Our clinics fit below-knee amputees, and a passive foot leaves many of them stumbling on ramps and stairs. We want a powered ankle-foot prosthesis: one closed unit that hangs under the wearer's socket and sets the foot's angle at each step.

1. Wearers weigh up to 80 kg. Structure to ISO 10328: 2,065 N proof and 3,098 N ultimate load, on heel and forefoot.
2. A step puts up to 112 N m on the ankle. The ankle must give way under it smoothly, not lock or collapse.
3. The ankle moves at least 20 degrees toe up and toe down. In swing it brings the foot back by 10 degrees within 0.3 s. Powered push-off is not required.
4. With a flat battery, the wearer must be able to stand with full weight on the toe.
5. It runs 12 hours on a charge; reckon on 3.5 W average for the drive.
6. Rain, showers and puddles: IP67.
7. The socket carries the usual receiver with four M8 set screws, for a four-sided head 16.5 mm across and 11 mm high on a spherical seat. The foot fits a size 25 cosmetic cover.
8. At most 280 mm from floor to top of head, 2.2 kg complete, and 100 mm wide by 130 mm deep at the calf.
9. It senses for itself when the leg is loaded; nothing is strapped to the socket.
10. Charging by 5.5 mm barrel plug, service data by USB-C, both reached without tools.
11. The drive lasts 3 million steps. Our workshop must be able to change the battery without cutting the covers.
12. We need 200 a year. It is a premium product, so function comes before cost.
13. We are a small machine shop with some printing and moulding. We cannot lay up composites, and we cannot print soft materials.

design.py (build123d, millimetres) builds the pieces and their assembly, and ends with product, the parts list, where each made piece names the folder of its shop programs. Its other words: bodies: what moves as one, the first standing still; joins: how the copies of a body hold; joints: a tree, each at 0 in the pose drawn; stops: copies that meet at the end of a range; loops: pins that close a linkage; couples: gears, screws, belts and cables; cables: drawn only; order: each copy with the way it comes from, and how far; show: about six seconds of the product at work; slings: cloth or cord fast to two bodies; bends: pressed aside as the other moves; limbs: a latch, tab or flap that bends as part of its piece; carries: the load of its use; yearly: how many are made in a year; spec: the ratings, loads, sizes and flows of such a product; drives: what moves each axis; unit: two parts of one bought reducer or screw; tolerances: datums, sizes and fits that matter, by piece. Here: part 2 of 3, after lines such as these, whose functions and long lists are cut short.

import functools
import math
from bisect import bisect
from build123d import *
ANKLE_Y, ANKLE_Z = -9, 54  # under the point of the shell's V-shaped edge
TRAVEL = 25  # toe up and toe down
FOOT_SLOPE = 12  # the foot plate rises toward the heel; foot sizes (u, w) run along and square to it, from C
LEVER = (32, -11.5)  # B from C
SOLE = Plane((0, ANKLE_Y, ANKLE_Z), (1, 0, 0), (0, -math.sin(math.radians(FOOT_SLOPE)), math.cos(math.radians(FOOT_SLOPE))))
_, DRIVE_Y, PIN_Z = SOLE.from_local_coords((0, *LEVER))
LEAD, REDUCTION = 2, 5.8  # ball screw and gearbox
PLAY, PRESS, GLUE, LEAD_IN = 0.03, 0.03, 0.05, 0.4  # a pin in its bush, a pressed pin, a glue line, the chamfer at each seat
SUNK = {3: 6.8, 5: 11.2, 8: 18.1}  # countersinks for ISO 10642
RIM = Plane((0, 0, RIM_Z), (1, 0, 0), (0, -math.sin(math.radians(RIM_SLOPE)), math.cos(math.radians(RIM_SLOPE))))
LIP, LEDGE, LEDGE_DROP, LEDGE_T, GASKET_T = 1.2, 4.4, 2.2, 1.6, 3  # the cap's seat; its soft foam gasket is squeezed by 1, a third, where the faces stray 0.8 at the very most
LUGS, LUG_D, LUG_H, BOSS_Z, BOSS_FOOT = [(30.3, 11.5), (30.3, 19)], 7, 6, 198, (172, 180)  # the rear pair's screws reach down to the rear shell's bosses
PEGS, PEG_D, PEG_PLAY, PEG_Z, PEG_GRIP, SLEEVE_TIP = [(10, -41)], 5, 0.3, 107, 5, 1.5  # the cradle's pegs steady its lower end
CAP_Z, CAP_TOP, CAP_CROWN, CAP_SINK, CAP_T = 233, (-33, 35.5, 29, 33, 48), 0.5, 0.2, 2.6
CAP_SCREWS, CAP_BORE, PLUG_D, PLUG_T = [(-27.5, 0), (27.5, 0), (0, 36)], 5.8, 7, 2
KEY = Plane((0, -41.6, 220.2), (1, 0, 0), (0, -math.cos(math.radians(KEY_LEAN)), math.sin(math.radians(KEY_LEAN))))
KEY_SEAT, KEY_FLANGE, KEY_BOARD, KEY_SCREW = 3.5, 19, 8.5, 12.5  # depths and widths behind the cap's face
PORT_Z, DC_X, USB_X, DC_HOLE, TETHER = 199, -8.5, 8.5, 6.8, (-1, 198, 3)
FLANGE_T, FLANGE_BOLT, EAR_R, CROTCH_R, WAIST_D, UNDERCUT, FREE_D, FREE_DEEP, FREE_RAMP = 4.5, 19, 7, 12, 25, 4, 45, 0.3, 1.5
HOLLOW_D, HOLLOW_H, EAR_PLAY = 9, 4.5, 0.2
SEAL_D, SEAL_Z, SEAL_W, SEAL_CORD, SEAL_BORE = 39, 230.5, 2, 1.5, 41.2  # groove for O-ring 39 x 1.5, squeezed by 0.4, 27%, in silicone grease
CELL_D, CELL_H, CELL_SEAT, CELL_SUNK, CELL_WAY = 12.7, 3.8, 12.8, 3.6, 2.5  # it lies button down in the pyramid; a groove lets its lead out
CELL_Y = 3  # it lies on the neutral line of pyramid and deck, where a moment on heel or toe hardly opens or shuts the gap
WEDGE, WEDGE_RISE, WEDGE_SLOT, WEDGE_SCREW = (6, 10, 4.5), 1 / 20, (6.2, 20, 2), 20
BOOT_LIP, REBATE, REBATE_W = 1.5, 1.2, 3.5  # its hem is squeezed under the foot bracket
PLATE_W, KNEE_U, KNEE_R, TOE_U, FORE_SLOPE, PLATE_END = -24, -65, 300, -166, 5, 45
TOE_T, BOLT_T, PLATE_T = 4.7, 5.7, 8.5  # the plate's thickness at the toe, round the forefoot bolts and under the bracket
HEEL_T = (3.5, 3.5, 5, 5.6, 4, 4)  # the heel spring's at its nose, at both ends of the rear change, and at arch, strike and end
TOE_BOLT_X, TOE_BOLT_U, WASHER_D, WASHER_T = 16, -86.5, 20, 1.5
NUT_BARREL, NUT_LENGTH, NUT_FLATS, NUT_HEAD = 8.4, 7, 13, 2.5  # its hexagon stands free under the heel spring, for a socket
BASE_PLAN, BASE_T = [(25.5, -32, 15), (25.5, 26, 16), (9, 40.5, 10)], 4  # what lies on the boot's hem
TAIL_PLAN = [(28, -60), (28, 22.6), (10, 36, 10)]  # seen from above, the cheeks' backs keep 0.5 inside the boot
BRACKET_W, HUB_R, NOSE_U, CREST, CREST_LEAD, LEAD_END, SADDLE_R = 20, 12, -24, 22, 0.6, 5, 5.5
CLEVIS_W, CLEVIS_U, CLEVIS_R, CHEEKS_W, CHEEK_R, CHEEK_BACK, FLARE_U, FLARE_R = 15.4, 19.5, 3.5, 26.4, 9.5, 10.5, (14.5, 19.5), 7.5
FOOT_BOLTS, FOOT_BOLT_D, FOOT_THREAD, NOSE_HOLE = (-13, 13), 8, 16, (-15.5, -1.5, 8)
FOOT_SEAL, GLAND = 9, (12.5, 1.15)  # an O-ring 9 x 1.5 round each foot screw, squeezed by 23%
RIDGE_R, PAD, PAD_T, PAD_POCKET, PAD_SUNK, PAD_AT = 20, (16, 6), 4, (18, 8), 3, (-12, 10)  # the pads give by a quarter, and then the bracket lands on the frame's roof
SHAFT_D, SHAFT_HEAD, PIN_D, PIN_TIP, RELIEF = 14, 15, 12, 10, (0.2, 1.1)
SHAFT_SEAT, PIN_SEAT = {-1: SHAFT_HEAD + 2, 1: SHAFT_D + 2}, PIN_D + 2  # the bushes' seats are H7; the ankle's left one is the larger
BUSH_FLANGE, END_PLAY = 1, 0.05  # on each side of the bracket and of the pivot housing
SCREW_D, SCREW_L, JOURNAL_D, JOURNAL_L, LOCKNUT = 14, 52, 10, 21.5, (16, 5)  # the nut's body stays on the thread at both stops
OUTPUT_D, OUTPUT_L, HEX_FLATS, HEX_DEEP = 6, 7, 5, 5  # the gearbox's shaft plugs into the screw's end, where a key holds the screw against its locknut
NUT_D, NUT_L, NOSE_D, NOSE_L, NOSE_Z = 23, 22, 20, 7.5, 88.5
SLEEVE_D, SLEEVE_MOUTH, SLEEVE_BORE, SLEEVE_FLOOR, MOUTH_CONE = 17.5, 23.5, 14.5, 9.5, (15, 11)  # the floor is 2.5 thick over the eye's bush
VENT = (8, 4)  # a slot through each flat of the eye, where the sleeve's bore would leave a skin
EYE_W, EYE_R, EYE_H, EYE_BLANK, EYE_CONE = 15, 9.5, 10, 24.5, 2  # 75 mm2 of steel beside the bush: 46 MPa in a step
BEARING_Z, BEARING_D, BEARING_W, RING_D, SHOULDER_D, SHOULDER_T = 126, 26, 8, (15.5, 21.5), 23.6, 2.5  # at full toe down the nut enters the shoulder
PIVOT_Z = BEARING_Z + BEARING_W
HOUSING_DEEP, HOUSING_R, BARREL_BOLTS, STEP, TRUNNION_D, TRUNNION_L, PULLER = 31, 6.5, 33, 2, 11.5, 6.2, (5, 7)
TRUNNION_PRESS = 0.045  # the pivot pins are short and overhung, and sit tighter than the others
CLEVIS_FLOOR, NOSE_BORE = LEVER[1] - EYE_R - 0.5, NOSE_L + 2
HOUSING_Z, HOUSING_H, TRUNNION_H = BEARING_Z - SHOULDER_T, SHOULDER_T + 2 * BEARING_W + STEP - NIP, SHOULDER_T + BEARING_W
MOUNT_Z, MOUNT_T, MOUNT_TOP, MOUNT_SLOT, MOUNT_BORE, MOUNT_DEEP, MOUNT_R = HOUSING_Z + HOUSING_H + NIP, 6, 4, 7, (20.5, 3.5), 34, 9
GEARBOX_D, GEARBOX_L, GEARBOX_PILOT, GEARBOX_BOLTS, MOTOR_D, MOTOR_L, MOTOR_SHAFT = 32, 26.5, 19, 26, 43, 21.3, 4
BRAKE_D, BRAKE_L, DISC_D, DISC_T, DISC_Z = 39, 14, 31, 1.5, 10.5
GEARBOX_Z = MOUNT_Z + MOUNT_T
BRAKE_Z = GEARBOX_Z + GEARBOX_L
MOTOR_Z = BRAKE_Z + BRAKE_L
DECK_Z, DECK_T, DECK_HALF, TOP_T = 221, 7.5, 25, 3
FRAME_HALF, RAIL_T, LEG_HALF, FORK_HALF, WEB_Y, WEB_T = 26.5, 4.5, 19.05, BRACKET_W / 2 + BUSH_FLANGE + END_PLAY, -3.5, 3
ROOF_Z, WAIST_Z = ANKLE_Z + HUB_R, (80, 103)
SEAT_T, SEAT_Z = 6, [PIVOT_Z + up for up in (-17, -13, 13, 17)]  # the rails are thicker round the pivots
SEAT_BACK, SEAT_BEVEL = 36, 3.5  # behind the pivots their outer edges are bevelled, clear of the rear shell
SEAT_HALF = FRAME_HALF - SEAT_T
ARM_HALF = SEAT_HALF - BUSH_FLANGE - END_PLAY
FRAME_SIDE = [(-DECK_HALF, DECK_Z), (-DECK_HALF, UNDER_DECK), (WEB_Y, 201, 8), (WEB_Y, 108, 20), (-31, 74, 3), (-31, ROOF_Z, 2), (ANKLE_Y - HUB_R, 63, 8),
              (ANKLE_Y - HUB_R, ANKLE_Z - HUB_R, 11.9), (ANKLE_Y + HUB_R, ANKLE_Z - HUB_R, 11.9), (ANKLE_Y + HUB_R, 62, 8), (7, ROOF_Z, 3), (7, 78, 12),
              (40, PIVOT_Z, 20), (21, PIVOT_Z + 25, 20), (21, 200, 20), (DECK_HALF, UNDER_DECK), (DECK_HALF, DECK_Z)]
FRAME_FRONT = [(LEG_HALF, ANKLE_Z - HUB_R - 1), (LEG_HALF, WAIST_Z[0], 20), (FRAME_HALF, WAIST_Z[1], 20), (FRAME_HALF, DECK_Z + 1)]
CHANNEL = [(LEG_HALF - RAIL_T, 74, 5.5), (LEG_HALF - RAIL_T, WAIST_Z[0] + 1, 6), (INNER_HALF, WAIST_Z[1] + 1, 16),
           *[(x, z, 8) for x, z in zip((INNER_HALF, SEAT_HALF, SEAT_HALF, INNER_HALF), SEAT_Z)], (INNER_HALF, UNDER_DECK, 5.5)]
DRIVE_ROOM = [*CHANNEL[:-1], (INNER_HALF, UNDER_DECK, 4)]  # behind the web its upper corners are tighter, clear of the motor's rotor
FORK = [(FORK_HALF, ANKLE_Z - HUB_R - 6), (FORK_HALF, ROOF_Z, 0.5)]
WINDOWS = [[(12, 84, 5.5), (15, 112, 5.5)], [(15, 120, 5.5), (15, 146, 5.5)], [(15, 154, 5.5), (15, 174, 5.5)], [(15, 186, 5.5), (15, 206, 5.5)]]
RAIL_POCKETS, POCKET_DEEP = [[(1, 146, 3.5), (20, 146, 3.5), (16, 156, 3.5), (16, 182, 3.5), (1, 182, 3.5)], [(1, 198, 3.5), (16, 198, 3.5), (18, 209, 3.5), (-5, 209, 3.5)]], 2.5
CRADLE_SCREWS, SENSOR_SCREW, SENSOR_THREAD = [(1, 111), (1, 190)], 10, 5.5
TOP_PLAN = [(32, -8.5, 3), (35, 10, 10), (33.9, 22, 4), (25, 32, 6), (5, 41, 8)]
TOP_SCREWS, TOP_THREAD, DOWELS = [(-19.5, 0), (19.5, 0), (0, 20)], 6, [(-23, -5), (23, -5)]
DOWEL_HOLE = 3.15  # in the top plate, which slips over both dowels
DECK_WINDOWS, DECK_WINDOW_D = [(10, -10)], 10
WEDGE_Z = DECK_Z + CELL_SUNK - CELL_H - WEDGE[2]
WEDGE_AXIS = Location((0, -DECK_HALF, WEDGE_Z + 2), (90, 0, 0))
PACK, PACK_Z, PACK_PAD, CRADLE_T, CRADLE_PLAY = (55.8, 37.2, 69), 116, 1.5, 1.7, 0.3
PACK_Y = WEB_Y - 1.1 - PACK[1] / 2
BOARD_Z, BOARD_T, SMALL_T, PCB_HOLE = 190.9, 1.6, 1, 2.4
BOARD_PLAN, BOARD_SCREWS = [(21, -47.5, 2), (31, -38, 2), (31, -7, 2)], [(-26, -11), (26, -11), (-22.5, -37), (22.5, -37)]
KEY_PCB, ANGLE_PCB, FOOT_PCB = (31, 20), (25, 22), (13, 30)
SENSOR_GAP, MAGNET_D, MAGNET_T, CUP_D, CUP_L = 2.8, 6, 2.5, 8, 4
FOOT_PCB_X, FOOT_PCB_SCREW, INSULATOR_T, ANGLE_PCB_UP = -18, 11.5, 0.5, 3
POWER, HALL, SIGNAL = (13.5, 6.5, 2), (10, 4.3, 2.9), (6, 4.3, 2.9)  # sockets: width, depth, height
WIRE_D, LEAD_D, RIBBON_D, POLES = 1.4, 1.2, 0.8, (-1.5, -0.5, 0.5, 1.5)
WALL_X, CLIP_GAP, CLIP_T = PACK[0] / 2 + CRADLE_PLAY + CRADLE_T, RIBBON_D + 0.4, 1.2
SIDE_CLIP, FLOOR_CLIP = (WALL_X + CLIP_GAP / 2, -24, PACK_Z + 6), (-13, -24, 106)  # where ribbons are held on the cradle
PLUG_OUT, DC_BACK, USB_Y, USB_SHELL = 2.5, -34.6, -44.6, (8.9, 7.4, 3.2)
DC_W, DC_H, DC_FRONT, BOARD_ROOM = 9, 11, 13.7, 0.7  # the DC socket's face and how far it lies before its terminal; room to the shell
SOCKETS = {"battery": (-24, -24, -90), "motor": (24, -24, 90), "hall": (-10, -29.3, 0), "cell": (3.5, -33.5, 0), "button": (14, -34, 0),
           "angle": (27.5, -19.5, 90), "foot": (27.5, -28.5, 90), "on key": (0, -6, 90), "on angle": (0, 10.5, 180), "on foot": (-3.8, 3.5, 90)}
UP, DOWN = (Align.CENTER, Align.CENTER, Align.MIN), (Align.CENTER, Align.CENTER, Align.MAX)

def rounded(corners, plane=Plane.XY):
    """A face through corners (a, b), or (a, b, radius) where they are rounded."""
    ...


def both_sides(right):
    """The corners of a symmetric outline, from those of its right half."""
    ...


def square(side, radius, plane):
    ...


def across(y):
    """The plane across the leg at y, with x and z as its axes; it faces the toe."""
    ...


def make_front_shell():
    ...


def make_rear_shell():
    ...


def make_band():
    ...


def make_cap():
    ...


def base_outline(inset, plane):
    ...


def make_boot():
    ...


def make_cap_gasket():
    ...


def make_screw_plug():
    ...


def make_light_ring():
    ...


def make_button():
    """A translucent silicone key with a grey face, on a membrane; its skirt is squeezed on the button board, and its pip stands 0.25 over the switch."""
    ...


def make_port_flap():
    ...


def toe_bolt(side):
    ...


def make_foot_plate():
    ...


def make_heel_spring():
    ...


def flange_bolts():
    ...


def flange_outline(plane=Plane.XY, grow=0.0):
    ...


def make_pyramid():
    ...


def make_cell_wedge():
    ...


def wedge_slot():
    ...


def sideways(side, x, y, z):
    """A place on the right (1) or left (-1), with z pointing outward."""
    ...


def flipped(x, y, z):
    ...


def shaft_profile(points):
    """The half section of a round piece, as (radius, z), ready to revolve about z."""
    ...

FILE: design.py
def make_shank_frame():
    with BuildPart() as frame:
        extrude(rounded(FRAME_SIDE, Plane.YZ), FRAME_HALF, both=True)
        extrude(rounded(both_sides(FRAME_FRONT), across(0)), 60, both=True, mode=Mode.INTERSECT)
        extrude(rounded(both_sides(DRIVE_ROOM), across(WEB_Y + WEB_T)), -50, mode=Mode.SUBTRACT)
        extrude(rounded(both_sides(CHANNEL), across(WEB_Y)), 50, mode=Mode.SUBTRACT)
        for opening in (FORK, *WINDOWS):
            extrude(rounded(both_sides(opening), across(0)), 50, both=True, mode=Mode.SUBTRACT)
        for side in (-1, 1):
            for pocket in RAIL_POCKETS:
                extrude(rounded(pocket, Plane.YZ.offset(side * FRAME_HALF)), -side * POCKET_DEEP, mode=Mode.SUBTRACT)
            with BuildSketch(Plane.XY.offset(SEAT_Z[0])), Locations((side * FRAME_HALF, SEAT_BACK)):
                RegularPolygon(SEAT_BEVEL, 4)
            extrude(amount=SEAT_Z[-1] - SEAT_Z[0], mode=Mode.SUBTRACT)
            with Locations(sideways(-side, -FORK_HALF, ANKLE_Y, ANKLE_Z)):  # seats of the bushes, H7
                CounterSinkHole(SHAFT_SEAT[side] / 2, SHAFT_SEAT[side] / 2 + LEAD_IN, LEG_HALF - FORK_HALF, 90)
            with Locations(sideways(-side, -SEAT_HALF, DRIVE_Y, PIVOT_Z)):
                CounterSinkHole(PIN_SEAT / 2, PIN_SEAT / 2 + LEAD_IN, SEAT_T, 90)
            with Locations(*[sideways(side, FRAME_HALF, y, z) for y, z in CRADLE_SCREWS]):
                Hole(1.5, RAIL_T)
        with Locations(*[sideways(1, LEG_HALF, ANKLE_Y + way * SENSOR_SCREW, ANKLE_Z) for way in (-1, 1)]):
            Hole(1, SENSOR_THREAD)
        with BuildSketch(Plane.XY.offset(ROOF_Z)), Locations(*[(0, ANKLE_Y + at) for at in PAD_AT]):
            SlotOverall(*PAD_POCKET)
        extrude(amount=PAD_SUNK, mode=Mode.SUBTRACT)
        with Locations((0, 0, DECK_Z)):
            with flange_bolts():
                Hole(2.5, DECK_T + 3)
            with Locations(*TOP_SCREWS, *DOWELS):
                Hole(1.5, TOP_THREAD)
            with Locations(*both_sides(DECK_WINDOWS)):
                Hole(DECK_WINDOW_D / 2, DECK_T)
        extrude(wedge_slot(), DECK_T, mode=Mode.SUBTRACT)
        with Locations(WEDGE_AXIS):
            Hole(1.5, DECK_HALF)
    return frame.part


def top_outline():
    with BuildSketch() as outline:
        add(rounded(both_sides(TOP_PLAN)))
        add(flange_outline(grow=EAR_PLAY), mode=Mode.SUBTRACT)
    return outline.face()


def make_top_plate():
    """It carries cap and covers only, and lies round the pyramid's arms, which it places."""
    with BuildPart() as plate:
        extrude(top_outline(), TOP_T)
        with Locations((0, 0, TOP_T)):
            with Locations(*DOWELS):
                Hole(DOWEL_HOLE / 2)
            with Locations(*CAP_SCREWS):
                Hole(1.5)
            with Locations(*both_sides(LUGS), *TOP_SCREWS):
                CounterSinkHole(1.7, SUNK[3] / 2, TOP_T, 90)
    return plate.part


def stop_face(way):
    """The face of the bracket that lies square under the frame's roof at the end of travel: -1 toe up, 1 toe down."""
    return Location((0, 0, 0), (-FOOT_SLOPE - way * TRAVEL, 0, 0)) * Pos(0, 0, HUB_R)


def crest(front=CREST, rear=CREST):
    """The two stop faces, so far each way from over the axis, and the ridge between them, as (u, w)."""
    def on_stop(way, along):
        return tuple((stop_face(way) * Pos(0, along, 0)).position)[1:]
    return [on_stop(-1, -front), (*on_stop(-1, HUB_R * math.tan(math.radians(TRAVEL))), RIDGE_R), on_stop(1, rear)]


def bracket_side():
    (u, w), floor, (front, ridge, saddle) = LEVER, PLATE_W + BASE_T, crest()
    return [(NOSE_U, floor), (NOSE_U, front[1], 1.5), ridge, (*saddle, SADDLE_R), (u - 1, w + CHEEK_R, CHEEK_R), (u + CHEEK_BACK, w + CHEEK_R, CHEEK_BACK - 0.5), (u + CHEEK_BACK, floor)]


def bracket_plan():
    """The upright from above, as high as the cheeks: it widens behind the frame's fork."""
    return both_sides([(BRACKET_W / 2, NOSE_U), (BRACKET_W / 2, FLARE_U[0], FLARE_R), (CHEEKS_W / 2, FLARE_U[1], FLARE_R), (CHEEKS_W / 2, LEVER[0] + CHEEK_BACK)])


def flange_plan():
    return both_sides([*BASE_PLAN[:-1], (CHEEKS_W / 2, LEVER[0] + CHEEK_BACK)])


def bracket_bores(side):
    """Diameter, place and the x of the mouth, of each hole across the bracket."""
    return [(SHAFT_D, (0, 0), BRACKET_W / 2), (PIN_D if side > 0 else PIN_TIP, LEVER, CHEEKS_W / 2), (NOSE_HOLE[2], NOSE_HOLE[:2], BRACKET_W / 2)]


def clevis_outline(plane=Plane.XY):
    return rounded(both_sides([(CLEVIS_W / 2, CLEVIS_U, CLEVIS_R), (CLEVIS_W / 2, PLATE_END + 8)]), plane)


def make_foot_bracket():
    with BuildPart() as bracket:
        extrude(rounded(bracket_plan(), Plane.XY.offset(LEVER[1] + CHEEK_R)), PLATE_W)
        Box(BRACKET_W, 2 * PLATE_END, -2 * PLATE_W)
        extrude(rounded(bracket_side(), Plane.YZ), CHEEKS_W, both=True, mode=Mode.INTERSECT)
        extrude(rounded(flange_plan(), Plane.XY.offset(PLATE_W + REBATE)), BASE_T - REBATE)
        extrude(base_outline(REBATE_W, Plane.XY.offset(PLATE_W)), REBATE)
        for side in (-1, 1):  # a chamfer leads the crest in between the bushes' flanges
            with BuildLine(Plane.YZ.offset(side * BRACKET_W / 2)) as edge:
                FilletPolyline([corner[:2] for corner in crest(CREST + 2, LEAD_END)], radius=RIDGE_R)
            with BuildSketch(Plane(edge.line @ 0, (1, 0, 0), edge.line % 0)):
                RegularPolygon(CREST_LEAD, 4)
            sweep(mode=Mode.SUBTRACT)
        extrude(SOLE.to_local_coords(rounded(both_sides(TAIL_PLAN))), 80, both=True, mode=Mode.INTERSECT)
        extrude(clevis_outline(Plane.XY.offset(CLEVIS_FLOOR)), 40, mode=Mode.SUBTRACT)
        for side in (-1, 1):
            for d, (u, w), x in bracket_bores(side):
                with Locations(sideways(side, x, u, w)):
                    CounterSinkHole(d / 2, d / 2 + LEAD_IN, x, 90)
        with Locations(*[flipped(0, u, PLATE_W) for u in FOOT_BOLTS]):
            CounterBoreHole(FOOT_BOLT_D / 2, GLAND[0] / 2, GLAND[1], FOOT_THREAD)
        with Locations(*[(FOOT_PCB_X, way * FOOT_PCB_SCREW, PLATE_W + BASE_T) for way in (-1, 1)]):
            Hole(1, BASE_T)
    return bracket.part


def make_stop_pad():
    with BuildPart() as pad:
        with BuildSketch():
            SlotOverall(*PAD)
        extrude(amount=-PAD_T)
    return pad.part


def make_ankle_shaft():
    """Pressed into the bracket from the left, until its cone seats in the bore's lead-in."""
    tail, shank, head = (SHAFT_D - PLAY) / 2, (SHAFT_D + PRESS) / 2, (SHAFT_HEAD - PLAY) / 2
    face, end = BRACKET_W / 2, LEG_HALF
    with BuildPart() as shaft:
        revolve(shaft_profile([(0, end), (tail - LEAD_IN, end), (tail, end - LEAD_IN), (tail, face), (shank, face), (shank, LEAD_IN - face),
                               (head, LEAD_IN - face - head + shank), (head, LEAD_IN - end), (head - LEAD_IN, -end), (0, -end)]))
        with Locations((0, 0, LEG_HALF)):
            Hole(CUP_D / 2, CUP_L)
    return shaft.part


def make_magnet_cup():
    """Brass keeps the sensor's magnet clear of the steel shaft."""
    with BuildPart() as cup:
        Cylinder(CUP_D / 2 - GLUE, CUP_L, align=DOWN)
        chamfer(cup.edges().sort_by(Axis.Z)[0], LEAD_IN)
        Hole(MAGNET_D / 2 + GLUE, MAGNET_T)
    return cup.part


def make_lower_pin():
    """Pressed into both cheeks from the right, until its journal lands on the left one as a shoulder."""
    cheek = (CHEEKS_W - CLEVIS_W) / 2
    with BuildPart() as pin:
        Cylinder((PIN_D - PLAY) / 2, CLEVIS_W)
        chamfer(pin.edges().sort_by(Axis.Z)[0], LEAD_IN)
        for d, way, align in ((PIN_D, 1, UP), (PIN_TIP, -1, DOWN)):
            with Locations((0, 0, way * CLEVIS_W / 2)):
                Cylinder((d + PRESS) / 2, cheek, align=align)
        ends = pin.edges().filter_by(GeomType.CIRCLE).sort_by(Axis.Z)
        chamfer([ends[0], ends[-1]], LEAD_IN)
        with BuildSketch(Plane.XY.offset(-CLEVIS_W / 2)):  # relief for the wheel
            Circle(PIN_D)
            Circle((PIN_TIP + PRESS) / 2 - RELIEF[0], mode=Mode.SUBTRACT)
        extrude(amount=-RELIEF[1], mode=Mode.SUBTRACT)
    return pin.part


def make_pivot_pin():
    """Pressed in with retaining compound, until its cone seats in the housing's lead-in."""
    journal, shank, end = (PIN_D - PLAY) / 2, (TRUNNION_D + TRUNNION_PRESS) / 2, SEAT_T + BUSH_FLANGE
    with BuildPart() as pin:
        revolve(shaft_profile([(0, end), (journal - LEAD_IN, end), (journal, end - LEAD_IN), (journal, journal - shank - LEAD_IN), (shank, -LEAD_IN),
                               (shank, LEAD_IN - TRUNNION_L), (shank - LEAD_IN, -TRUNNION_L), (0, -TRUNNION_L)]))
        with Locations((0, 0, end)):
            Hole(PULLER[0] / 2, PULLER[1])  # a thread to draw it out by
    return pin.part


def make_barrel_nut():
    with BuildPart() as nut:
        Cylinder(NUT_BARREL / 2, NUT_LENGTH, align=UP)
        chamfer(nut.edges().sort_by(Axis.Z)[-1], LEAD_IN)
        with BuildSketch():
            RegularPolygon(NUT_FLATS / 2, 6, major_radius=False)
        extrude(amount=-NUT_HEAD)
        Hole(3)
    return nut.part


# ======== Drive
def barrel_bolts():
    return PolarLocations(BARREL_BOLTS / 2, 4, 45)


def gearbox_bolts():
    return PolarLocations(GEARBOX_BOLTS / 2, 4)


def housing_outline(deep=HOUSING_DEEP, radius=HOUSING_R):
    return rounded(both_sides([(ARM_HALF, -deep / 2, radius), (ARM_HALF, deep / 2, radius)]))


def make_pivot_housing():
    with BuildPart() as housing:
        extrude(housing_outline(), HOUSING_H)
        with Locations((0, 0, HOUSING_H)):
            CounterSinkHole(BEARING_D / 2, BEARING_D / 2 + LEAD_IN, HOUSING_H - SHOULDER_T, 90)  # H7
            Hole(SHOULDER_D / 2)
            with barrel_bolts():
                Hole(1.7)
        with Locations(*[sideways(side, ARM_HALF, 0, TRUNNION_H) for side in (-1, 1)]):
            CounterSinkHole(TRUNNION_D / 2, TRUNNION_D / 2 + LEAD_IN, ARM_HALF, 90)
    return housing.part

def make_gearbox_mount():
    """Its spigot centres it in the bearings' seat, and clamps their outer rings."""
    with BuildPart() as mount:
        Cylinder((BEARING_D - PLAY) / 2, STEP, align=DOWN)
        chamfer(mount.edges().sort_by(Axis.Z)[0], LEAD_IN)
        extrude(housing_outline(MOUNT_DEEP, MOUNT_R), MOUNT_T)
        with Locations(flipped(0, 0, 0)):
            Hole(MOUNT_BORE[0] / 2, MOUNT_BORE[1])  # room of the locknut
        for turn in (0, 90):  # the heads of the gearbox screws lie in these slots
            Box(3 * ARM_HALF, MOUNT_SLOT, 2 * (MOUNT_T - MOUNT_TOP), rotation=(0, 0, turn), mode=Mode.SUBTRACT)
        with Locations((0, 0, MOUNT_T)):
            CounterSinkHole(GEARBOX_PILOT / 2, GEARBOX_PILOT / 2 + LEAD_IN, MOUNT_T, 90)
            with gearbox_bolts():
                Hole(1.7)
            with barrel_bolts():
                Hole(1.5)
    return mount.part


def sleeve_side():
    """As it is turned, from the eye's end: radius and z."""
    top = NOSE_Z - PIN_Z
    return [(EYE_BLANK / 2, -EYE_R - 0.5), (EYE_BLANK / 2, EYE_CONE), (SLEEVE_D / 2, EYE_H), (SLEEVE_D / 2, top - MOUTH_CONE[0]), (SLEEVE_MOUTH / 2, top - MOUTH_CONE[1]), (SLEEVE_MOUTH / 2, top)]


def eye_outline(top=EYE_H):
    return rounded(both_sides([(EYE_R, -EYE_R, EYE_R), (EYE_R, top)]), Plane.YZ)


def make_nut_sleeve():
    top = NOSE_Z - PIN_Z
    with BuildPart() as sleeve:
        extrude(eye_outline(), EYE_W / 2, both=True)
        with Locations((0, 0, EYE_H)):
            Cylinder(EYE_BLANK, top, align=UP)
        revolve(shaft_profile([(0, sleeve_side()[0][1]), *sleeve_side(), (0, top)]), mode=Mode.INTERSECT)
        with Locations((0, 0, top)):
            CounterBoreHole(SLEEVE_BORE / 2, NOSE_D / 2, NOSE_BORE, top - SLEEVE_FLOOR)  # M20 x 1 for the ball nut's nose
        with BuildSketch(Plane.YZ), Locations((0, SLEEVE_FLOOR + VENT[1] / 2)):
            SlotOverall(*VENT)
        extrude(amount=SLEEVE_D, both=True, mode=Mode.SUBTRACT)
        with Locations(*[sideways(side, EYE_W / 2, 0, 0) for side in (-1, 1)]):
            CounterSinkHole(PIN_SEAT / 2, PIN_SEAT / 2 + LEAD_IN, EYE_W / 2, 90)
    return sleeve.part


# ======== Holders and boards
def make_battery_cradle():
    half, front, high = PACK[0] / 2 + CRADLE_PLAY, PACK_Y - PACK[1] / 2, PACK[2] + 2 * CRADLE_PLAY
    low, ear = PACK_Z, CRADLE_SCREWS[0][0]
    with BuildPart() as cradle:
        extrude(rounded(both_sides([(half + CRADLE_T, front - CRADLE_T, 11), (half + CRADLE_T, WEB_Y - 0.3)]), Plane.XY.offset(low - CRADLE_T)), high + 2 * CRADLE_T)
        extrude(rounded(both_sides([(half, front, 9.2), (half, ear)]), Plane.XY.offset(low)), high, mode=Mode.SUBTRACT)
        for bottom, top in ((low + 8, low + 31), (low + 39, low + high - 8)):
            extrude(rounded(both_sides([(17, bottom, 4), (17, top, 4)]), across(PACK_Y)), 30, mode=Mode.SUBTRACT)
        with Locations(*[Location((side * (half - 9.2), front + 9.2, low), (0, 0, side * turn)) for side in (-1, 1) for turn in (20, 45)]):  # its lower corners are eased for the band
            with Locations(Location((0, -10.1, 0), (4, 0, 0))):
                Box(20, 4, 40, align=(Align.CENTER, Align.MAX, Align.CENTER), mode=Mode.SUBTRACT)
        extrude(rounded([(-31, low + 14, 4), (-13, low + 14, 4), (-13, low + high, 1), (-31, low + high, 1)], Plane.YZ), 40, both=True, mode=Mode.SUBTRACT)
        for side in (-1, 1):
            for y, z in CRADLE_SCREWS:
                with BuildSketch(Plane.YZ.offset(side * half)):  # the ears leave the pack's way free
                    SlotCenterPoint((y - 6, z + math.copysign(5.5, low + high / 2 - z)), (y, z), 8)
                extrude(amount=side * CRADLE_T)
                with Locations(sideways(side, half + CRADLE_T, y, z)):
                    Cylinder(3.5, half + CRADLE_T - FRAME_HALF, align=DOWN)
                    Hole(1.7, 5)
        with Locations((WALL_X, *SIDE_CLIP[1:])):  # a cleat with a ribbon under each arm
            Box(CLIP_GAP, 3, 4, align=(Align.MIN, Align.CENTER, Align.CENTER))
            with Locations((CLIP_GAP, 0, 0)):
                Box(CLIP_T, 14, 4, align=(Align.MIN, Align.CENTER, Align.CENTER))
        with Locations(FLOOR_CLIP):  # a hook for the foot's ribbon, which flexes below it
            with Locations((0, 1, -CLIP_GAP / 2 - CLIP_T)):
                Box(3, 8, low - FLOOR_CLIP[2] + 1, align=UP)
            with Locations((0, -1.5, 0)):
                Box(4, 8, CLIP_GAP, mode=Mode.SUBTRACT)
        with Locations(*[(x, y, PEG_Z) for x, y in both_sides(PEGS)]):
            Cylinder(PEG_D / 2, low - CRADLE_T - PEG_Z, align=UP)
            Cone(PEG_D / 4, PEG_D / 2, PEG_D / 2, align=DOWN)
        with Locations(*[(x, y, BOARD_Z) for x, y in BOARD_SCREWS]):
            Cylinder(2.75, BOARD_Z - low - high - 1, align=DOWN)
            Hole(0.9, 4.45)  # blind, so that no screw can reach the pack
    return cradle.part


def make_battery_pad():
    with BuildPart() as pad:
        extrude(square(50, 4, Plane.XY), PACK_PAD)
    return pad.part


def pcb_outline(size, up=0.0):
    return both_sides([(size[0] / 2, up - size[1] / 2, 2), (size[0] / 2, up + size[1] / 2, 2)])


def key_screws():
    return [(-KEY_SCREW, 0), (KEY_SCREW, 0)]


def sensor_screws():
    return [(-SENSOR_SCREW, 0), (SENSOR_SCREW, 0)]


def foot_board_screws():
    return [(0, -FOOT_PCB_SCREW), (0, FOOT_PCB_SCREW)]


def make_sensor_mount():
    with BuildPart() as mount:
        extrude(rounded(pcb_outline((ANGLE_PCB[0], 16))), SENSOR_GAP)
        extrude(square(12.5, 2, Plane.XY), SENSOR_GAP, mode=Mode.SUBTRACT)
        with Locations((0, 0, SENSOR_GAP)):
            Hole(SHAFT_D / 2 + 0.3, 0.5)  # keeps clear of the shaft's turning end
        with Locations(*sensor_screws()):
            Hole(1.2)
    return mount.part


def bare_board(outline, thickness, holes):
    with BuildPart() as board:
        extrude(rounded(outline), thickness)
        with Locations(*holes):
            Hole(PCB_HOLE / 2)
    return board.part


def make_main_board():
    with BuildPart() as board:
        add(bare_board(both_sides(BOARD_PLAN), BOARD_T, BOARD_SCREWS))
        with BuildSketch(), Locations((DC_X, DC_BACK)), Locations((0, 0), (0, -6), Location((4.7, -3), 90)):  # the DC socket's three lugs
            SlotOverall(3, 1)
        extrude(amount=BOARD_T, mode=Mode.SUBTRACT)
    return board.part


def make_button_board():
    return bare_board(pcb_outline(KEY_PCB), SMALL_T, key_screws())


def make_angle_board():
    return bare_board(pcb_outline(ANGLE_PCB, ANGLE_PCB_UP), SMALL_T, sensor_screws())


def make_foot_board():
    return bare_board(pcb_outline(FOOT_PCB), SMALL_T, foot_board_screws())


def make_board_insulator():
    return bare_board(pcb_outline(FOOT_PCB), INSULATOR_T, foot_board_screws())


# ======== Bought units, to their catalogue sizes
def make_gearbox():
    with BuildPart() as box:
        Cylinder(GEARBOX_D / 2, GEARBOX_L, align=UP)
        chamfer(box.edges().sort_by(Axis.Z)[0], 0.5)
        Cylinder((GEARBOX_PILOT - PLAY) / 2, STEP, align=DOWN)
        with Locations((0, 0, GEARBOX_L)):
            CounterBoreHole(OUTPUT_D / 2 + 0.02, GEARBOX_D / 2 - 2.5, GEARBOX_L - 9)
        with Locations(flipped(0, 0, 0)), gearbox_bolts():
            Hole(1.5, 5.5)
    return box.part


def make_gearbox_shaft():
    """Output shaft and carrier, with its three planets."""
    with BuildPart() as shaft:
        with BuildSketch():
            RegularPolygon((HEX_FLATS - PLAY) / 2, 6, major_radius=False)
        extrude(amount=-OUTPUT_L)
        chamfer(shaft.edges().group_by(Axis.Z)[0], LEAD_IN)
        with Locations((0, 0, -STEP)):
            Cylinder((OUTPUT_D - PLAY) / 2, STEP + 10, align=UP)
        with Locations((0, 0, 9.2)):
            Cylinder(12.5, 5, align=UP)
            with PolarLocations(8.1, 3):
                Cylinder(5.2, GEARBOX_L - 9.4, align=UP)
    return shaft.part


def make_brake_body():
    """Coil, springs and armature in a closed case between gearbox and motor. Without current the springs clamp the disc."""
    with BuildPart() as brake:
        Cylinder(BRAKE_D / 2, BRAKE_L, align=UP)
        chamfer(brake.edges().sort_by(Axis.Z)[0], 0.5)
        Hole(MOTOR_SHAFT)
        with Locations((0, 0, DISC_Z + DISC_T / 2)):
            Cylinder(DISC_D / 2 + 0.5, DISC_T + 0.1, mode=Mode.SUBTRACT)
    return brake.part


def make_brake_disc():
    """It sits on a flat of the motor's shaft."""
    with BuildPart() as disc:
        Cylinder(DISC_D / 2, DISC_T, align=UP)
        Hole((MOTOR_SHAFT + PLAY) / 2)
        with Locations(((MOTOR_SHAFT + PLAY) / 2, 0, 0)):
            Box(1, MOTOR_SHAFT, DISC_T, align=UP)
    return disc.part


def make_motor_stator():
    with BuildPart() as stator:
        Cylinder(MOTOR_D / 2, 5, align=UP)  # flange and Hall board
        Cylinder(7, MOTOR_L - 3, align=UP)
        with BuildSketch(Plane.XY.offset(7)), PolarLocations(12, 12):
            RectangleRounded(12, 4.4, 1.5)  # wound teeth
        extrude(amount=10)
        Hole(MOTOR_SHAFT / 2 + 0.02)
    return stator.part


def make_motor_rotor():
    with BuildPart() as rotor:
        with Locations((0, 0, MOTOR_L)):
            Cylinder(MOTOR_D / 2 - 0.1, MOTOR_L - 5.7, align=DOWN)
            chamfer(rotor.edges().sort_by(Axis.Z)[-1], 1.5)
        with Locations((0, 0, MOTOR_L - 2)):
            Cylinder(18.5, MOTOR_L, align=DOWN, mode=Mode.SUBTRACT)
            Cylinder(MOTOR_SHAFT / 2, MOTOR_L + BRAKE_L, align=DOWN)
        with Locations((MOTOR_SHAFT / 2, 0, -1)):
            Box(1, MOTOR_SHAFT, BRAKE_L, align=DOWN, mode=Mode.SUBTRACT)
        with Locations((0, 0, MOTOR_L)), PolarLocations(12, 6):
            Hole(3, 2)
        with Locations((0, 0, -BRAKE_L - 1)):
            Cylinder(2.8, 10, align=DOWN)  # the sun wheel
    return rotor.part


def make_ball_screw():
    with BuildPart() as screw:
        Cylinder(SCREW_D / 2, SCREW_L, align=DOWN)
        Cylinder(JOURNAL_D / 2, JOURNAL_L, align=UP)  # its end is threaded M10 x 1
        ends = screw.edges().filter_by(GeomType.CIRCLE).sort_by(Axis.Z)
        chamfer([ends[0], ends[-1]], LEAD_IN)
        with BuildSketch(Plane.XY.offset(JOURNAL_L)):
            RegularPolygon(HEX_FLATS / 2, 6, major_radius=False)
        extrude(amount=-HEX_DEEP, mode=Mode.SUBTRACT)
    return screw.part


def make_ball_nut():
    with BuildPart() as nut:
        Cylinder(NUT_D / 2, NUT_L, align=UP)
        Cylinder(NOSE_D / 2, NOSE_L, align=DOWN)
        ends = nut.edges().filter_by(GeomType.CIRCLE).sort_by(Axis.Z)
        chamfer([ends[0], ends[-1]], 0.6)
        with Locations((-NUT_D / 2, 0, 9), (NUT_D / 2, 0, 9)):
            Box(1.5, 12, 6, mode=Mode.SUBTRACT)  # spanner flats
        Hole(SCREW_D / 2 + 0.02)
    return nut.part


def tube(outer, inner, length):
    with BuildPart() as part:
        Cylinder(outer / 2, length, align=UP)
        Hole(inner / 2)
    return part.part


def make_inner_ring():
    return tube(RING_D[0], JOURNAL_D, BEARING_W)


def make_outer_ring():
    with BuildPart() as outer:
        add(tube(BEARING_D, RING_D[0] + 0.04, BEARING_W))
        chamfer(outer.edges().filter_by(GeomType.CIRCLE).group_by(SortBy.RADIUS)[-1], 0.3)
        with Locations((0, 0, 0), (0, 0, BEARING_W)):
            Cylinder(RING_D[1] / 2, 1, mode=Mode.SUBTRACT)  # the seals lie below the faces
    return outer.part


def flanged_bush(bore, length, flange):
    with BuildPart() as bush:
        Cylinder(bore / 2 + 1, length - BUSH_FLANGE, align=DOWN)
        chamfer(bush.edges().sort_by(Axis.Z)[0], 0.3)
        Cylinder(flange / 2, BUSH_FLANGE, align=UP)
        Hole(bore / 2)
    return bush.part


def make_load_cell():
    with BuildPart() as cell:
        with Locations((0, 0, CELL_H)):
            Sphere(CELL_D, align=DOWN)  # the button is crowned
        Cylinder(1.5, CELL_H, align=UP, mode=Mode.INTERSECT)
        Cylinder(CELL_D / 2, CELL_H - 0.5, align=UP)
        chamfer(cell.edges().sort_by(Axis.Z)[0], 0.3)
    return cell.part


def make_battery():
    pitch = PACK[1] / 2
    with BuildPart() as pack:
        with BuildSketch():
            RectangleRounded(PACK[0] - 3, PACK[1] - 3, pitch / 2 - 1)
            with GridLocations(pitch, pitch, 3, 2):
                Circle(pitch / 2)
        extrude(amount=65.5)
        with BuildSketch():  # the protection board lies on the cells
            RectangleRounded(PACK[0] - 6, PACK[1] - 6, 6)
        extrude(amount=PACK[2])
    return pack.part


def socket(size):
    """A board socket whose mouth faces -y."""
    with BuildPart() as part:
        Box(*size, align=UP)
        with Locations((0, -1, size[2] / 2)):
            Box(size[0] - 1.6, size[1], size[2] - 0.8, mode=Mode.SUBTRACT)
    return part.part


def plug(size):
    with BuildPart() as part:
        with Locations((0, size[1] / 2 - 1, size[2] / 2)):
            Box(size[0] - 1.6, size[1] - 1 + PLUG_OUT, size[2] - 0.8, align=(Align.CENTER, Align.MAX, Align.CENTER))
        with Locations((0, -size[1] / 2 - PLUG_OUT + 0.5, size[2] / 2)):
            Box(size[0], 1, size[2] - 0.4)  # finger grip
    return part.part


def make_dc_socket():
    """For a 5.5 x 2.1 barrel plug, 12 long; the origin is the centre pin's terminal."""
    height = PORT_Z - BOARD_Z - BOARD_T
    with BuildPart() as jack:
        with Locations((0, -DC_FRONT, 0)):
            Box(DC_W, 3.5, DC_H, align=(Align.CENTER, Align.MIN, Align.MIN))
        with Locations((0, 0.8, 0)):
            Box(DC_W, 13.5, height, align=(Align.CENTER, Align.MAX, Align.MIN))
        with Locations(Location((0, 0.8, height), (90, 0, 0))):
            Cylinder(4, 13.5, align=UP)
        with Locations(Location((0, -DC_FRONT, height), (90, 0, 0))):
            Hole(3.2, 9.5)
            with Locations((0, 0, -1)):
                Cylinder(1, 9, align=DOWN)
    return jack.part


def make_usb_socket():
    """A raised USB-C receptacle."""
    (wide, deep, high), height = USB_SHELL, PORT_Z - BOARD_Z - BOARD_T
    with BuildPart() as usb:
        with Locations((0, 0.5, 0)):
            Box(wide - 1, deep - 1, height, align=UP)
        with BuildSketch(across(-deep / 2)), Locations((0, height)):
            SlotOverall(wide, high)
        extrude(amount=-deep)
        with BuildSketch(across(-deep / 2)), Locations((0, height)):
            SlotOverall(8.34, 2.56)
            Rectangle(6.7, 0.7, mode=Mode.SUBTRACT)
        extrude(amount=-6.2, mode=Mode.SUBTRACT)
    return usb.part


def screw(d, length, head):
    """A standard screw with its "cap", "button", "sunk", "pan" or "hex" head, or a "set" screw."""
    key = {2: 1.5, 3: 2.5, 4: 3, 5: 4, 6: 5, 8: 6.25}.get(d, 1.6) * (1 if head in ("cap", "pan") else 0.64 if head == "set" else 0.8)
    with BuildPart() as part:
        Cylinder(d / 2, length, align=DOWN)
        chamfer(part.edges().sort_by(Axis.Z)[0], 0.12 * d)
        if head == "cap":
            Cylinder({2: 1.9, 3: 2.75}[d], d, align=UP)
            chamfer(part.edges().sort_by(Axis.Z)[-1], 0.1 * d)
        elif head in ("button", "pan"):
            Cylinder(0.95 * d, (0.55 if head == "button" else 0.8) * d, align=UP)
            fillet(part.edges().sort_by(Axis.Z)[-1], 0.45 * d)
        elif head == "sunk":
            Cone(d / 2, 1.12 * d, 0.62 * d, align=DOWN)
        elif head == "hex":
            add(hexagon(10, 4))
        if head != "hex":
            with BuildSketch(Plane.XY.offset(part.part.bounding_box().max.Z)):
                RegularPolygon(key / 2, 6, major_radius=False)
            extrude(amount=-0.45 * d, mode=Mode.SUBTRACT)
    return part.part


def hexagon(flats, height, bore=0.0):
    with BuildPart() as part:
        with BuildSketch():
            RegularPolygon(flats / 2, 6, major_radius=False)
        extrude(amount=height)
        revolve(shaft_profile([(bore / 2, 0), (flats / 2 - 0.1, 0), (0.6 * flats, 0.07 * flats), (0.6 * flats, height - 0.07 * flats), (flats / 2 - 0.1, height), (bore / 2, height)]), mode=Mode.INTERSECT)
    return part.part


def rod(d, length):
    with BuildPart() as part:
        Cylinder(d / 2, length, align=UP)
        chamfer(part.edges().filter_by(GeomType.CIRCLE), 0.2)
    return part.part


def make_insert():
    with BuildPart() as insert:
        Cylinder(2, 4, align=DOWN)
        Hole(1.5)
    return insert.part


def o_ring(inner):
    with BuildPart() as seal:
        Torus((inner + SEAL_CORD) / 2, SEAL_CORD / 2)
    return seal.part


# ======== Places
FOOT, SIDES = SOLE.location, (-1, 1)
MAIN_PCB = Pos(0, 0, BOARD_Z + BOARD_T)
KEY_BACK = KEY.offset(-KEY_BOARD - SMALL_T).location
ANGLE_BACK = Plane((LEG_HALF + SENSOR_GAP + SMALL_T, ANKLE_Y, ANKLE_Z), (0, -1, 0), (-1, 0, 0)).location
FOOT_BOARD = FOOT * Pos(FOOT_PCB_X, 0, PLATE_W + BASE_T + INSULATOR_T)
SHAFT = FOOT * Plane((0, 0, 0), (0, 1, 0), (1, 0, 0)).location


def on_drive(z):
    return Pos(0, DRIVE_Y, z)


def socket_place(name):
    x, y, turn = SOCKETS[name]
    under_main = Pos(0, 0, BOARD_Z)
    board = {"on key": KEY_BACK, "on angle": ANGLE_BACK, "on foot": FOOT_BOARD * Pos(0, 0, SMALL_T), "angle": under_main, "foot": under_main}.get(name, MAIN_PCB)
    place = board * Location((x, y, 0), (0, 0, turn))
    if name in ("on key", "on angle", "angle", "foot"):  # on the back of its board
        return place * Rot(0, 180, 0)
    if name in ("hall", "cell", "button", "on foot"):  # upright
        return place * Location((0, -SIGNAL[2] / 2, SIGNAL[1] / 2), (-90, 0, 0))
    return place


SIGNALS = ["cell", "button", "angle", "foot", "on key", "on angle", "on foot"]

if __name__ == "__main__":
    pivot_bush, pivot_pin, stop_pad = flanged_bush(PIN_D, SEAT_T + BUSH_FLANGE, 20), make_pivot_pin(), make_stop_pad()
    inner_ring, outer_ring, barrel_nut, screw_plug = make_inner_ring(), make_outer_ring(), make_barrel_nut(), make_screw_plug()
    toe_screw, washer, foot_screw, flange_screw = screw(6, 12, "hex"), tube(WASHER_D, 6.4, WASHER_T), screw(FOOT_BOLT_D, 20, "sunk"), screw(5, 12, "sunk")
    barrel_screw, gearbox_screw, cap_screw = screw(3, 25, "cap"), screw(3, 8, "button"), screw(3, 6, "cap")
    cradle_screw, lug_screw, shell_screw, board_screw = screw(3, 8, "button"), screw(3, 8, "sunk"), screw(3, 30, "sunk"), screw(2.2, 5.5, "pan")
    sensor_screw, foot_board_screw, dowel, insert, foot_seal = screw(2, 8, "cap"), screw(2, 4, "cap"), rod(3, 8), make_insert(), o_ring(FOOT_SEAL)
    power_socket, power_plug, signal_socket, signal_plug = socket(POWER), plug(POWER), socket(SIGNAL), plug(SIGNAL)
    assembly = Compound(children=[
        FOOT * make_foot_plate(),  # Foot plate-1
        Location() * make_heel_spring(),  # Heel spring-1
        *[FOOT * toe_bolt(side) * washer for side in SIDES],  # Washer
        *[FOOT * toe_bolt(side) * Location((0, 0, WASHER_T), (0, 0, 25 - 5 * side)) * toe_screw for side in SIDES],  # Forefoot bolt
        *[FOOT * toe_bolt(side) * Pos(0, 0, -BOLT_T - HEEL_T[0]) * barrel_nut for side in SIDES],  # Barrel nut
        FOOT * make_foot_bracket(),  # Foot bracket-1
        *[FOOT * flipped(0, u, PLATE_W - PLATE_T + 0.08) * foot_screw for u in FOOT_BOLTS],  # Foot screw
        *[FOOT * Pos(0, u, PLATE_W + GLAND[1] / 2) * foot_seal for u in FOOT_BOLTS],  # Foot seal
        SHAFT * make_ankle_shaft(),  # Ankle shaft-1
        SHAFT * Pos(0, 0, LEG_HALF) * make_magnet_cup(),  # Magnet cup-1
        SHAFT * Pos(0, 0, LEG_HALF - MAGNET_T) * rod(MAGNET_D, MAGNET_T),  # Magnet-1
        SHAFT * Pos(*LEVER) * make_lower_pin(),  # Lower pin-1
        FOOT_BOARD * Pos(0, 0, -INSULATOR_T) * make_board_insulator(),  # Board insulator-1
        FOOT_BOARD * make_foot_board(),  # Foot board-1
        *[FOOT_BOARD * Pos(0, way * FOOT_PCB_SCREW, SMALL_T) * foot_board_screw for way in SIDES],  # Foot board screw
        Location() * make_shank_frame(),  # Shank frame-1
        *[Pos(0, ANKLE_Y + at, ROOF_Z + PAD_SUNK) * stop_pad for at in PAD_AT],  # Stop pad
        sideways(1, -FORK_HALF, ANKLE_Y, ANKLE_Z) * flanged_bush(SHAFT_HEAD, 9, 23),  # Large ankle bush-1
        sideways(-1, -FORK_HALF, ANKLE_Y, ANKLE_Z) * flanged_bush(SHAFT_D, 9, 22),  # Ankle bush-1
        *[sideways(-side, -SEAT_HALF, DRIVE_Y, PIVOT_Z) * pivot_bush for side in SIDES],  # Pivot bush
        on_drive(HOUSING_Z) * make_pivot_housing(),  # Pivot housing-1
        *[sideways(side, ARM_HALF, DRIVE_Y, PIVOT_Z) * pivot_pin for side in SIDES],  # Pivot pin
        *[on_drive(BEARING_Z + k * BEARING_W) * inner_ring for k in (0, 1)],  # Inner ring
        *[on_drive(BEARING_Z + k * BEARING_W) * outer_ring for k in (0, 1)],  # Outer ring
        on_drive(BEARING_Z) * make_ball_screw(),  # Ball screw-1
        on_drive(NOSE_Z) * make_ball_nut(),  # Ball nut-1
        on_drive(PIN_Z) * make_nut_sleeve(),  # Nut sleeve-1
        sideways(1, -EYE_W / 2, DRIVE_Y, PIN_Z) * tube(PIN_SEAT, PIN_D, EYE_W),  # Eye bush-1
        on_drive(BEARING_Z + 2 * BEARING_W) * hexagon(*LOCKNUT, JOURNAL_D),  # Locknut-1
        on_drive(MOUNT_Z) * make_gearbox_mount(),  # Gearbox mount-1
        *[on_drive(HOUSING_Z) * place * flipped(0, 0, 0) * barrel_screw for place in barrel_bolts()],  # Barrel screw
        *[on_drive(GEARBOX_Z - MOUNT_TOP) * place * flipped(0, 0, 0) * gearbox_screw for place in gearbox_bolts()],  # Gearbox screw
        on_drive(GEARBOX_Z) * make_gearbox(),  # Gearbox-1
        on_drive(GEARBOX_Z) * make_gearbox_shaft(),  # Gearbox shaft-1
        on_drive(BRAKE_Z) * make_brake_body(),  # Brake body-1
        on_drive(BRAKE_Z + DISC_Z) * make_brake_disc(),  # Brake disc-1
        on_drive(MOTOR_Z) * make_motor_stator(),  # Motor stator-1
        on_drive(MOTOR_Z) * make_motor_rotor(),  # Motor rotor-1
        ANGLE_BACK * Pos(0, 0, SMALL_T) * make_sensor_mount(),  # Sensor mount-1
        ANGLE_BACK * make_angle_board(),  # Angle board-1
        *[ANGLE_BACK * flipped(way * SENSOR_SCREW, 0, 0) * sensor_screw for way in SIDES],  # Sensor screw
        Location() * make_battery_cradle(),  # Battery cradle-1
        Pos(0, PACK_Y, PACK_Z) * make_battery(),  # Battery-1
        across(WEB_Y).location * Pos(0, PACK_Z + PACK[2] / 2) * make_battery_pad(),  # Battery pad-1
        *[sideways(side, WALL_X, y, z) * cradle_screw for side in SIDES for y, z in CRADLE_SCREWS],  # Cradle screw
        Pos(0, 0, BOARD_Z) * make_main_board(),  # Main board-1
        *[MAIN_PCB * Pos(x, y) * board_screw for x, y in BOARD_SCREWS],  # Board screw
        *[KEY_BACK * flipped(way * KEY_SCREW, 0, 0) * board_screw for way in SIDES],  # Board screw
        MAIN_PCB * Pos(DC_X, DC_BACK) * make_dc_socket(),  # DC socket-1
        MAIN_PCB * Pos(USB_X, USB_Y) * make_usb_socket(),  # USB socket-1
        *[socket_place(name) * power_socket for name in ("battery", "motor")],  # Power socket
        *[socket_place(name) * power_plug for name in ("battery", "motor")],  # Power plug
        socket_place("hall") * socket(HALL),  # Hall socket-1
        socket_place("hall") * plug(HALL),  # Hall plug-1
        *[socket_place(name) * signal_socket for name in SIGNALS],  # Signal socket
        *[socket_place(name) * signal_plug for name in SIGNALS],  # Signal plug
        Location() * make_front_shell(),  # Front shell-1
        Location() * make_band(),  # Band-1
        Location() * make_rear_shell(),  # Rear shell-1
        Location() * make_boot(),  # Boot-1
        *[Pos(side * x, y, z) * insert for (x, y), z in zip(LUGS, (DECK_Z, BOSS_Z)) for side in SIDES],  # Insert
        *[Pos(x, y, DECK_Z - 4.5) * dowel for x, y in DOWELS],  # Dowel
        Pos(0, 0, DECK_Z) * make_top_plate(),  # Top plate-1
        *[Pos(x, y, DECK_Z + TOP_T - 0.04) * lug_screw for x, y in TOP_SCREWS + both_sides(LUGS[:1])],  # Lug screw
        *[Pos(x, y, DECK_Z + TOP_T - 0.04) * shell_screw for x, y in both_sides(LUGS[1:])],  # Shell screw
        flipped(0, CELL_Y, DECK_Z + CELL_SUNK) * make_load_cell(),  # Load cell-1
        Pos(0, CELL_Y, WEDGE_Z) * make_cell_wedge(),  # Cell wedge-1
        WEDGE_AXIS * Pos(0, 0, WEDGE[1] / 2 + WEDGE_SCREW - DECK_HALF - CELL_Y) * screw(3, WEDGE_SCREW, "set"),  # Wedge screw-1
        Location() * make_pyramid(),  # Pyramid-1
        Pos(0, 0, SEAL_Z + SEAL_W / 2) * o_ring(SEAL_D),  # Dome seal-1
        *[Pos(0, 0, DECK_Z + FLANGE_T) * place * flange_screw for place in flange_bolts()],  # Flange screw
        RIM.offset(-LEDGE_DROP).location * make_cap_gasket(),  # Cap gasket-1
        Location() * make_cap(),  # Cap-1
        *[Pos(x, y, CAP_Z - CAP_BORE) * cap_screw for x, y in CAP_SCREWS],  # Cap screw
        *[Pos(x, y, CAP_Z - 0.1) * screw_plug for x, y in CAP_SCREWS],  # Screw plug
        KEY.location * make_light_ring(),  # Light ring-1
        KEY.location * make_button(),  # Button-1
        KEY_BACK * make_button_board(),  # Button board-1
        Location() * make_port_flap(),  # Port flap-1
    ])


# ======== Product
def each(name, count):
    return [f"{name}-{k + 1}" for k in range(count)]


def one(*names):
    return [f"{name}-1" for name in names]


def made(name, material, finish, **more):
    return {name: {"folder": name.lower().replace(" ", "_"), "material": material, "finish": finish, **more}}


def thread(male, d, pitch, start, end, x=0.0, y=0.0):
    return {"male": male, "d": d, "pitch": pitch, "from": [x, y, start], "to": [x, y, end]}


def put(names, way=None, travel=30, **more):
    names = [name if name[0] == "@" or name[-1].isdigit() else name + "-1" for name in ([names] if isinstance(names, str) else names)]
    return {"put": names, **({"from": list(way), "travel": travel} if way else {}), **more}


def group(name, *steps):
    return {"group": name, "steps": list(steps)}


def lead_end(body, name, across_by=0.0):
    """Where a lead leaves its plug, and the way it goes."""
    size = {"battery": POWER, "motor": POWER, "hall": HALL}.get(name, SIGNAL)
    place = Plane(socket_place(name))
    return [body, list(place.from_local_coords((across_by, -size[1] / 2 - PLUG_OUT, size[2] / 2))), list(-place.y_dir)]


def into(body, name, across_by=0.0):
    body, point, way = lead_end(body, name, across_by)
    return [body, point, [-v for v in way]]


def cable(d, colour, *through):
    """A lead through its stations; a station that names no body lies on the shank."""
    return {"d": d, "finish": f"{colour} rubber", "through": [[s[0] if len(s) > 2 else "shank", list(s[-2]), list(s[-1])] for s in through]}


def battery_lead(pole, colour):
    end = into("shank", "battery", pole)
    (x, y, z), low = end[1], PACK_Z + PACK[2] - 1.7
    return cable(WIRE_D, colour, ((3 - PACK[0] / 2, y, low), NX), ((x, y, low), NX), ((x - (z - low) / 2, y, (z + low) / 2), Z), end)

def motor_lead(d, colour, x, end, *before):
    """From its plug through the frame's web at x and round a hanging loop, which gives way as the drive swings, up to its end: x, distance from the drive's axis, and z."""
    out, radius, z = end
    down, up, low = WEB_Y + WEB_T + 1.3, DRIVE_Y - math.sqrt(radius**2 - out**2), BRAKE_Z - 4
    return cable(d, colour, *before, ((x, WEB_Y - 2, MOTOR_Z + 10), Y), ((x, down, MOTOR_Z + 3.5), NZ), ((out, down, low), NZ),
                 ("drive", (out, up, low), Z), ("drive", (out, up, z), Z))


def phase_lead(pole, colour):
    start = lead_end("shank", "motor", pole)
    x, y, z = start[1]
    return motor_lead(WIRE_D, colour, 10 + pole, (14.5 + pole * 0.75, (BRAKE_D + MOTOR_D) / 4, MOTOR_Z),
                      start, ((x + 4.7, y, z + 4.7), Z), ((x, y, z + 9.4), NX), ((x - 9, y, z + 9), NX), ((10 + pole, -13, z + 7.5), Y))


def signal_lead(pole, colour, radius, height):
    """A core from the motor's eight-pole plug."""
    start = lead_end("shank", "hall", pole)
    x, y, z = start[1]
    return motor_lead(RIBBON_D, colour, x, (x, radius, height), start, ((x, y + 3.5, z + 3.5), Y))


def ribbon(colour, start, end, *between, twists=()):
    """Four cores side by side, each joining the same pole of both plugs; start and end are (body, socket). Each of twists is a station and the turn before it."""
    stations, side, cores = [lead_end(*start), *between, into(*end)], Plane(socket_place(start[1])).x_dir, [[] for _ in POLES]
    for k, (before, station) in enumerate(zip(stations[:1] + stations, stations)):
        came, goes = Vector(*before[-1]).normalized(), Vector(*station[-1]).normalized()
        side -= (came + goes) * (side.dot(goes) / (1 + came.dot(goes)))
        side = side.rotate(Axis((0, 0, 0), goes), dict(twists).get(k, 0))
        if station is stations[-1]:
            side = Plane(socket_place(end[1])).x_dir
        for core, pole in zip(cores, POLES):
            core.append((*station[:-2], Vector(*station[-2]) + side * pole, goes))
    return [cable(RIBBON_D, colour, *core) for core in cores]


def down_the_side(name):
    """From a plug at the main board's right edge down between the cradle and the shell."""
    x, y, z = lead_end("shank", name)[1]
    return ((x + 3, y, z - 3), NZ), ((x, y, z - 30), NZ), ((SIDE_CLIP[0], y, SIDE_CLIP[2] + 3), NZ), ((SIDE_CLIP[0], y, PACK_Z - 2.5), NZ)


ALU, STEEL = "aluminium 7075-T6", "stainless steel 420"
MOTOR = ("flat brushless motor 45 mm, 24 V 50 W 83 mN m, Hall sensors and winding thermistor, with spring-applied brake 0.3 N m "
         "and planetary gearbox 32 mm 5.8:1, shaft 6 x 7 with a 5 mm hexagon")
BALL_SCREW = f"ball screw and nut 14 x 2, thread {SCREW_L} long, end machined to order, nut of seven turns with M20 x 1 nose, 6 kN dynamic, 14 kN static"
BEARING = "angular contact ball bearing 7000 A, 10 x 26 x 8, sealed, 5.35 kN dynamic, 2.6 kN static"
CARBON_FOOT = "of a low-profile carbon prosthetic foot with split toe, size 25, for 80 kg, tested to ISO 10328"
POWER_PAIR, HALL_PAIR, SIGNAL_PAIR = "Pico-Lock 2.0 connector, 4 poles, keyed, 6.5 A", "JST SH connector, 8 poles, keyed, 1 A", "JST SH connector, 4 poles, keyed, 1 A"
X, Y, Z, NX, NY, NZ = (1, 0, 0), (0, 1, 0), (0, 0, 1), (-1, 0, 0), (0, -1, 0), (0, 0, -1)
FOOT_UP, FOOT_DOWN, TOE_UP, TOE_DOWN = SOLE.z_dir, -SOLE.z_dir, Plane(FOOT * toe_bolt(1)).z_dir, -Plane(FOOT * toe_bolt(1)).z_dir
ON_FOOT = [*one("Foot plate", "Heel spring", "Foot bracket", "Ankle shaft", "Magnet cup", "Magnet", "Lower pin", "Board insulator", "Foot board"),
           *[copy for name in ("Washer", "Forefoot bolt", "Barrel nut", "Foot screw", "Foot seal", "Foot board screw") for copy in each(name, 2)],
           "Signal socket-7", "Signal plug-7"]
ON_SHANK = [*one("Shank frame", "Sensor mount", "Angle board", "Battery cradle", "Battery", "Battery pad", "Main board", "DC socket", "USB socket", "Hall socket",
                 "Hall plug", "Front shell", "Band", "Rear shell", "Boot", "Top plate", "Load cell", "Cell wedge", "Wedge screw", "Pyramid", "Dome seal", "Cap gasket", "Cap", "Light ring",
                 "Button", "Button board", "Port flap", "Ankle bush", "Large ankle bush"),
            *[copy for name, count in (("Shell screw", 2), ("Pivot bush", 2), ("Stop pad", 2), ("Sensor screw", 2), ("Cradle screw", 4), ("Board screw", 6), ("Power socket", 2),
                                       ("Power plug", 2), ("Signal socket", 6), ("Signal plug", 6), ("Insert", 4), ("Dowel", 2), ("Lug screw", 5),
                                       ("Flange screw", 4), ("Cap screw", 3), ("Screw plug", 3)) for copy in each(name, count)]]

product = {
    "name": "Powered ankle-foot prosthesis",
    "yearly": 200,
    "pieces": {
        **made("Barrel nut", "stainless steel 316", "stainless steel", threads=[thread(False, 6, 1, -NUT_HEAD, NUT_LENGTH)]),
        **made("Foot bracket", ALU, "black anodised"), **made("Shank frame", ALU, "aluminium"), **made("Top plate", ALU, "aluminium"),
        **made("Pivot housing", ALU, "aluminium"), **made("Gearbox mount", ALU, "aluminium"),
        **made("Nut sleeve", STEEL, "stainless steel"),
        **made("Ankle shaft", STEEL, "stainless steel"), **made("Lower pin", STEEL, "stainless steel"), **made("Pivot pin", STEEL, "stainless steel"),
        **made("Magnet cup", "brass C360", "brass"), **made("Cell wedge", STEEL, "stainless steel"),
        **made("Pyramid", STEEL, "chrome"),  # tempered low to 48 HRC, polished and passivated, not plated
        **made("Front shell", "PA12", "#77777a paint"), **made("Rear shell", "PA12", "#77777a paint"), **made("Band", "TPU", "#5f5f62 plastic"),
        **made("Cap", "PA12", "#555558 paint"), **made("Battery cradle", "PA12", "black plastic"), **made("Sensor mount", "PA12", "black plastic"),
        **made("Light ring", "resin", "#38b6f0 plastic"),  # clear, and blue by the lamps behind it
        **made("Button", "silicone", "#78787a rubber"), **made("Port flap", "silicone", "#a2a2a4 rubber"),
        **made("Boot", "rubber CR", "#6c6c6e rubber"), **made("Cap gasket", "foam", "black foam"), **made("Screw plug", "rubber EPDM", "#48484a rubber"),
        **made("Stop pad", "rubber NBR", "black rubber"), **made("Battery pad", "foam", "black foam"), **made("Board insulator", "acetal (POM)", "white plastic"),
        **made("Main board", "FR4", "green"), **made("Button board", "FR4", "green"), **made("Angle board", "FR4", "green"), **made("Foot board", "FR4", "green"),
        "Foot plate": {"bought": f"keel {CARBON_FOOT}", "material": "carbon fibre laminate", "finish": "#1d1d1f plastic", "grams": 128},
        "Heel spring": {"bought": f"heel {CARBON_FOOT}", "material": "carbon fibre laminate", "finish": "#1d1d1f plastic", "grams": 68},
        "Gearbox": {"bought": MOTOR, "material": "steel", "finish": "black paint", "grams": 85,
                    "threads": [thread(False, 3, 0.5, 0, 5.5, p.position.X, p.position.Y) for p in gearbox_bolts()]},
        "Gearbox shaft": {"bought": MOTOR, "material": "steel", "finish": "bright steel", "grams": 33},
        "Brake body": {"bought": MOTOR, "material": "steel", "finish": "zinc steel", "grams": 82},
        "Brake disc": {"bought": MOTOR, "material": "phenolic friction lining", "finish": "#5a4a3a plastic", "grams": 2},
        "Motor stator": {"bought": MOTOR, "material": "copper on silicon steel", "finish": "copper", "grams": 64},
        "Motor rotor": {"bought": MOTOR, "material": "steel", "finish": "bright steel", "grams": 47},
        "Ball screw": {"bought": BALL_SCREW, "material": "bearing steel", "finish": "bright steel", "grams": 71,
                       "threads": [thread(True, SCREW_D, LEAD, -SCREW_L, -0.5), thread(True, JOURNAL_D, 1, 2 * BEARING_W - 1, JOURNAL_L)]},
        "Ball nut": {"bought": BALL_SCREW, "material": "bearing steel", "finish": "grey steel", "grams": 53,
                     "threads": [thread(False, SCREW_D, LEAD, -NOSE_L, NUT_L), thread(True, NOSE_D, 1, -NOSE_L, 0)]},
        "Inner ring": {"bought": BEARING, "material": "bearing steel", "finish": "bright steel", "grams": 6},
        "Outer ring": {"bought": BEARING, "material": "bearing steel", "finish": "bright steel", "grams": 13},
        "Ankle bush": {"bought": "flanged composite bush 14 x 16 x 12, flange 22, cut to 9 long", "material": "mild steel strip with sintered bronze and PTFE lining", "finish": "tin-plated steel", "grams": 4.6},
        "Large ankle bush": {"bought": "flanged composite bush 15 x 17 x 9, flange 23", "material": "mild steel strip with sintered bronze and PTFE lining", "finish": "tin-plated steel", "grams": 4.9},
        "Pivot bush": {"bought": "flanged composite bush 12 x 14 x 7, flange 20", "material": "mild steel strip with sintered bronze and PTFE lining", "finish": "tin-plated steel", "grams": 3.4},
        "Eye bush": {"bought": "wrapped composite bush 12 x 14 x 15", "material": "mild steel strip with sintered bronze and PTFE lining", "finish": "tin-plated steel", "grams": 4.59},
        "Battery": {"bought": "lithium-ion battery pack 6S1P 18650, 21.6 V 3.5 Ah 76 Wh, 10 A, with protection board, balancer and thermistor", "material": "cells in PVC sleeve", "finish": "#2a62b8 plastic", "grams": 300},
        "Load cell": {"bought": "miniature compression load cell 12.7 x 3.8, 1.1 kN, 350 ohm bridge", "material": "stainless steel", "finish": "stainless steel", "grams": 4},
        "DC socket": {"bought": "DC barrel socket 5.5 x 2.1, for boards, 30 V 2.5 A", "material": "pbt", "finish": "black plastic", "grams": 1.6},
        "USB socket": {"bought": "USB-C receptacle, raised, centre 6.5 over the board, four through-hole legs", "material": "stainless steel", "finish": "nickel", "grams": 1.2},
        **{f"{kind} {half}": {"bought": name, "material": "pa6", "finish": colour, "grams": 0.2}
           for kind, name in (("Power", POWER_PAIR), ("Hall", HALL_PAIR), ("Signal", SIGNAL_PAIR)) for half, colour in (("socket", "#e8e0c8 plastic"), ("plug", "white plastic"))},
        "Washer": {"bought": "large or penny washer M6, 20 x 1.5, stainless", "material": "stainless steel", "finish": "stainless steel", "grams": 3.32},
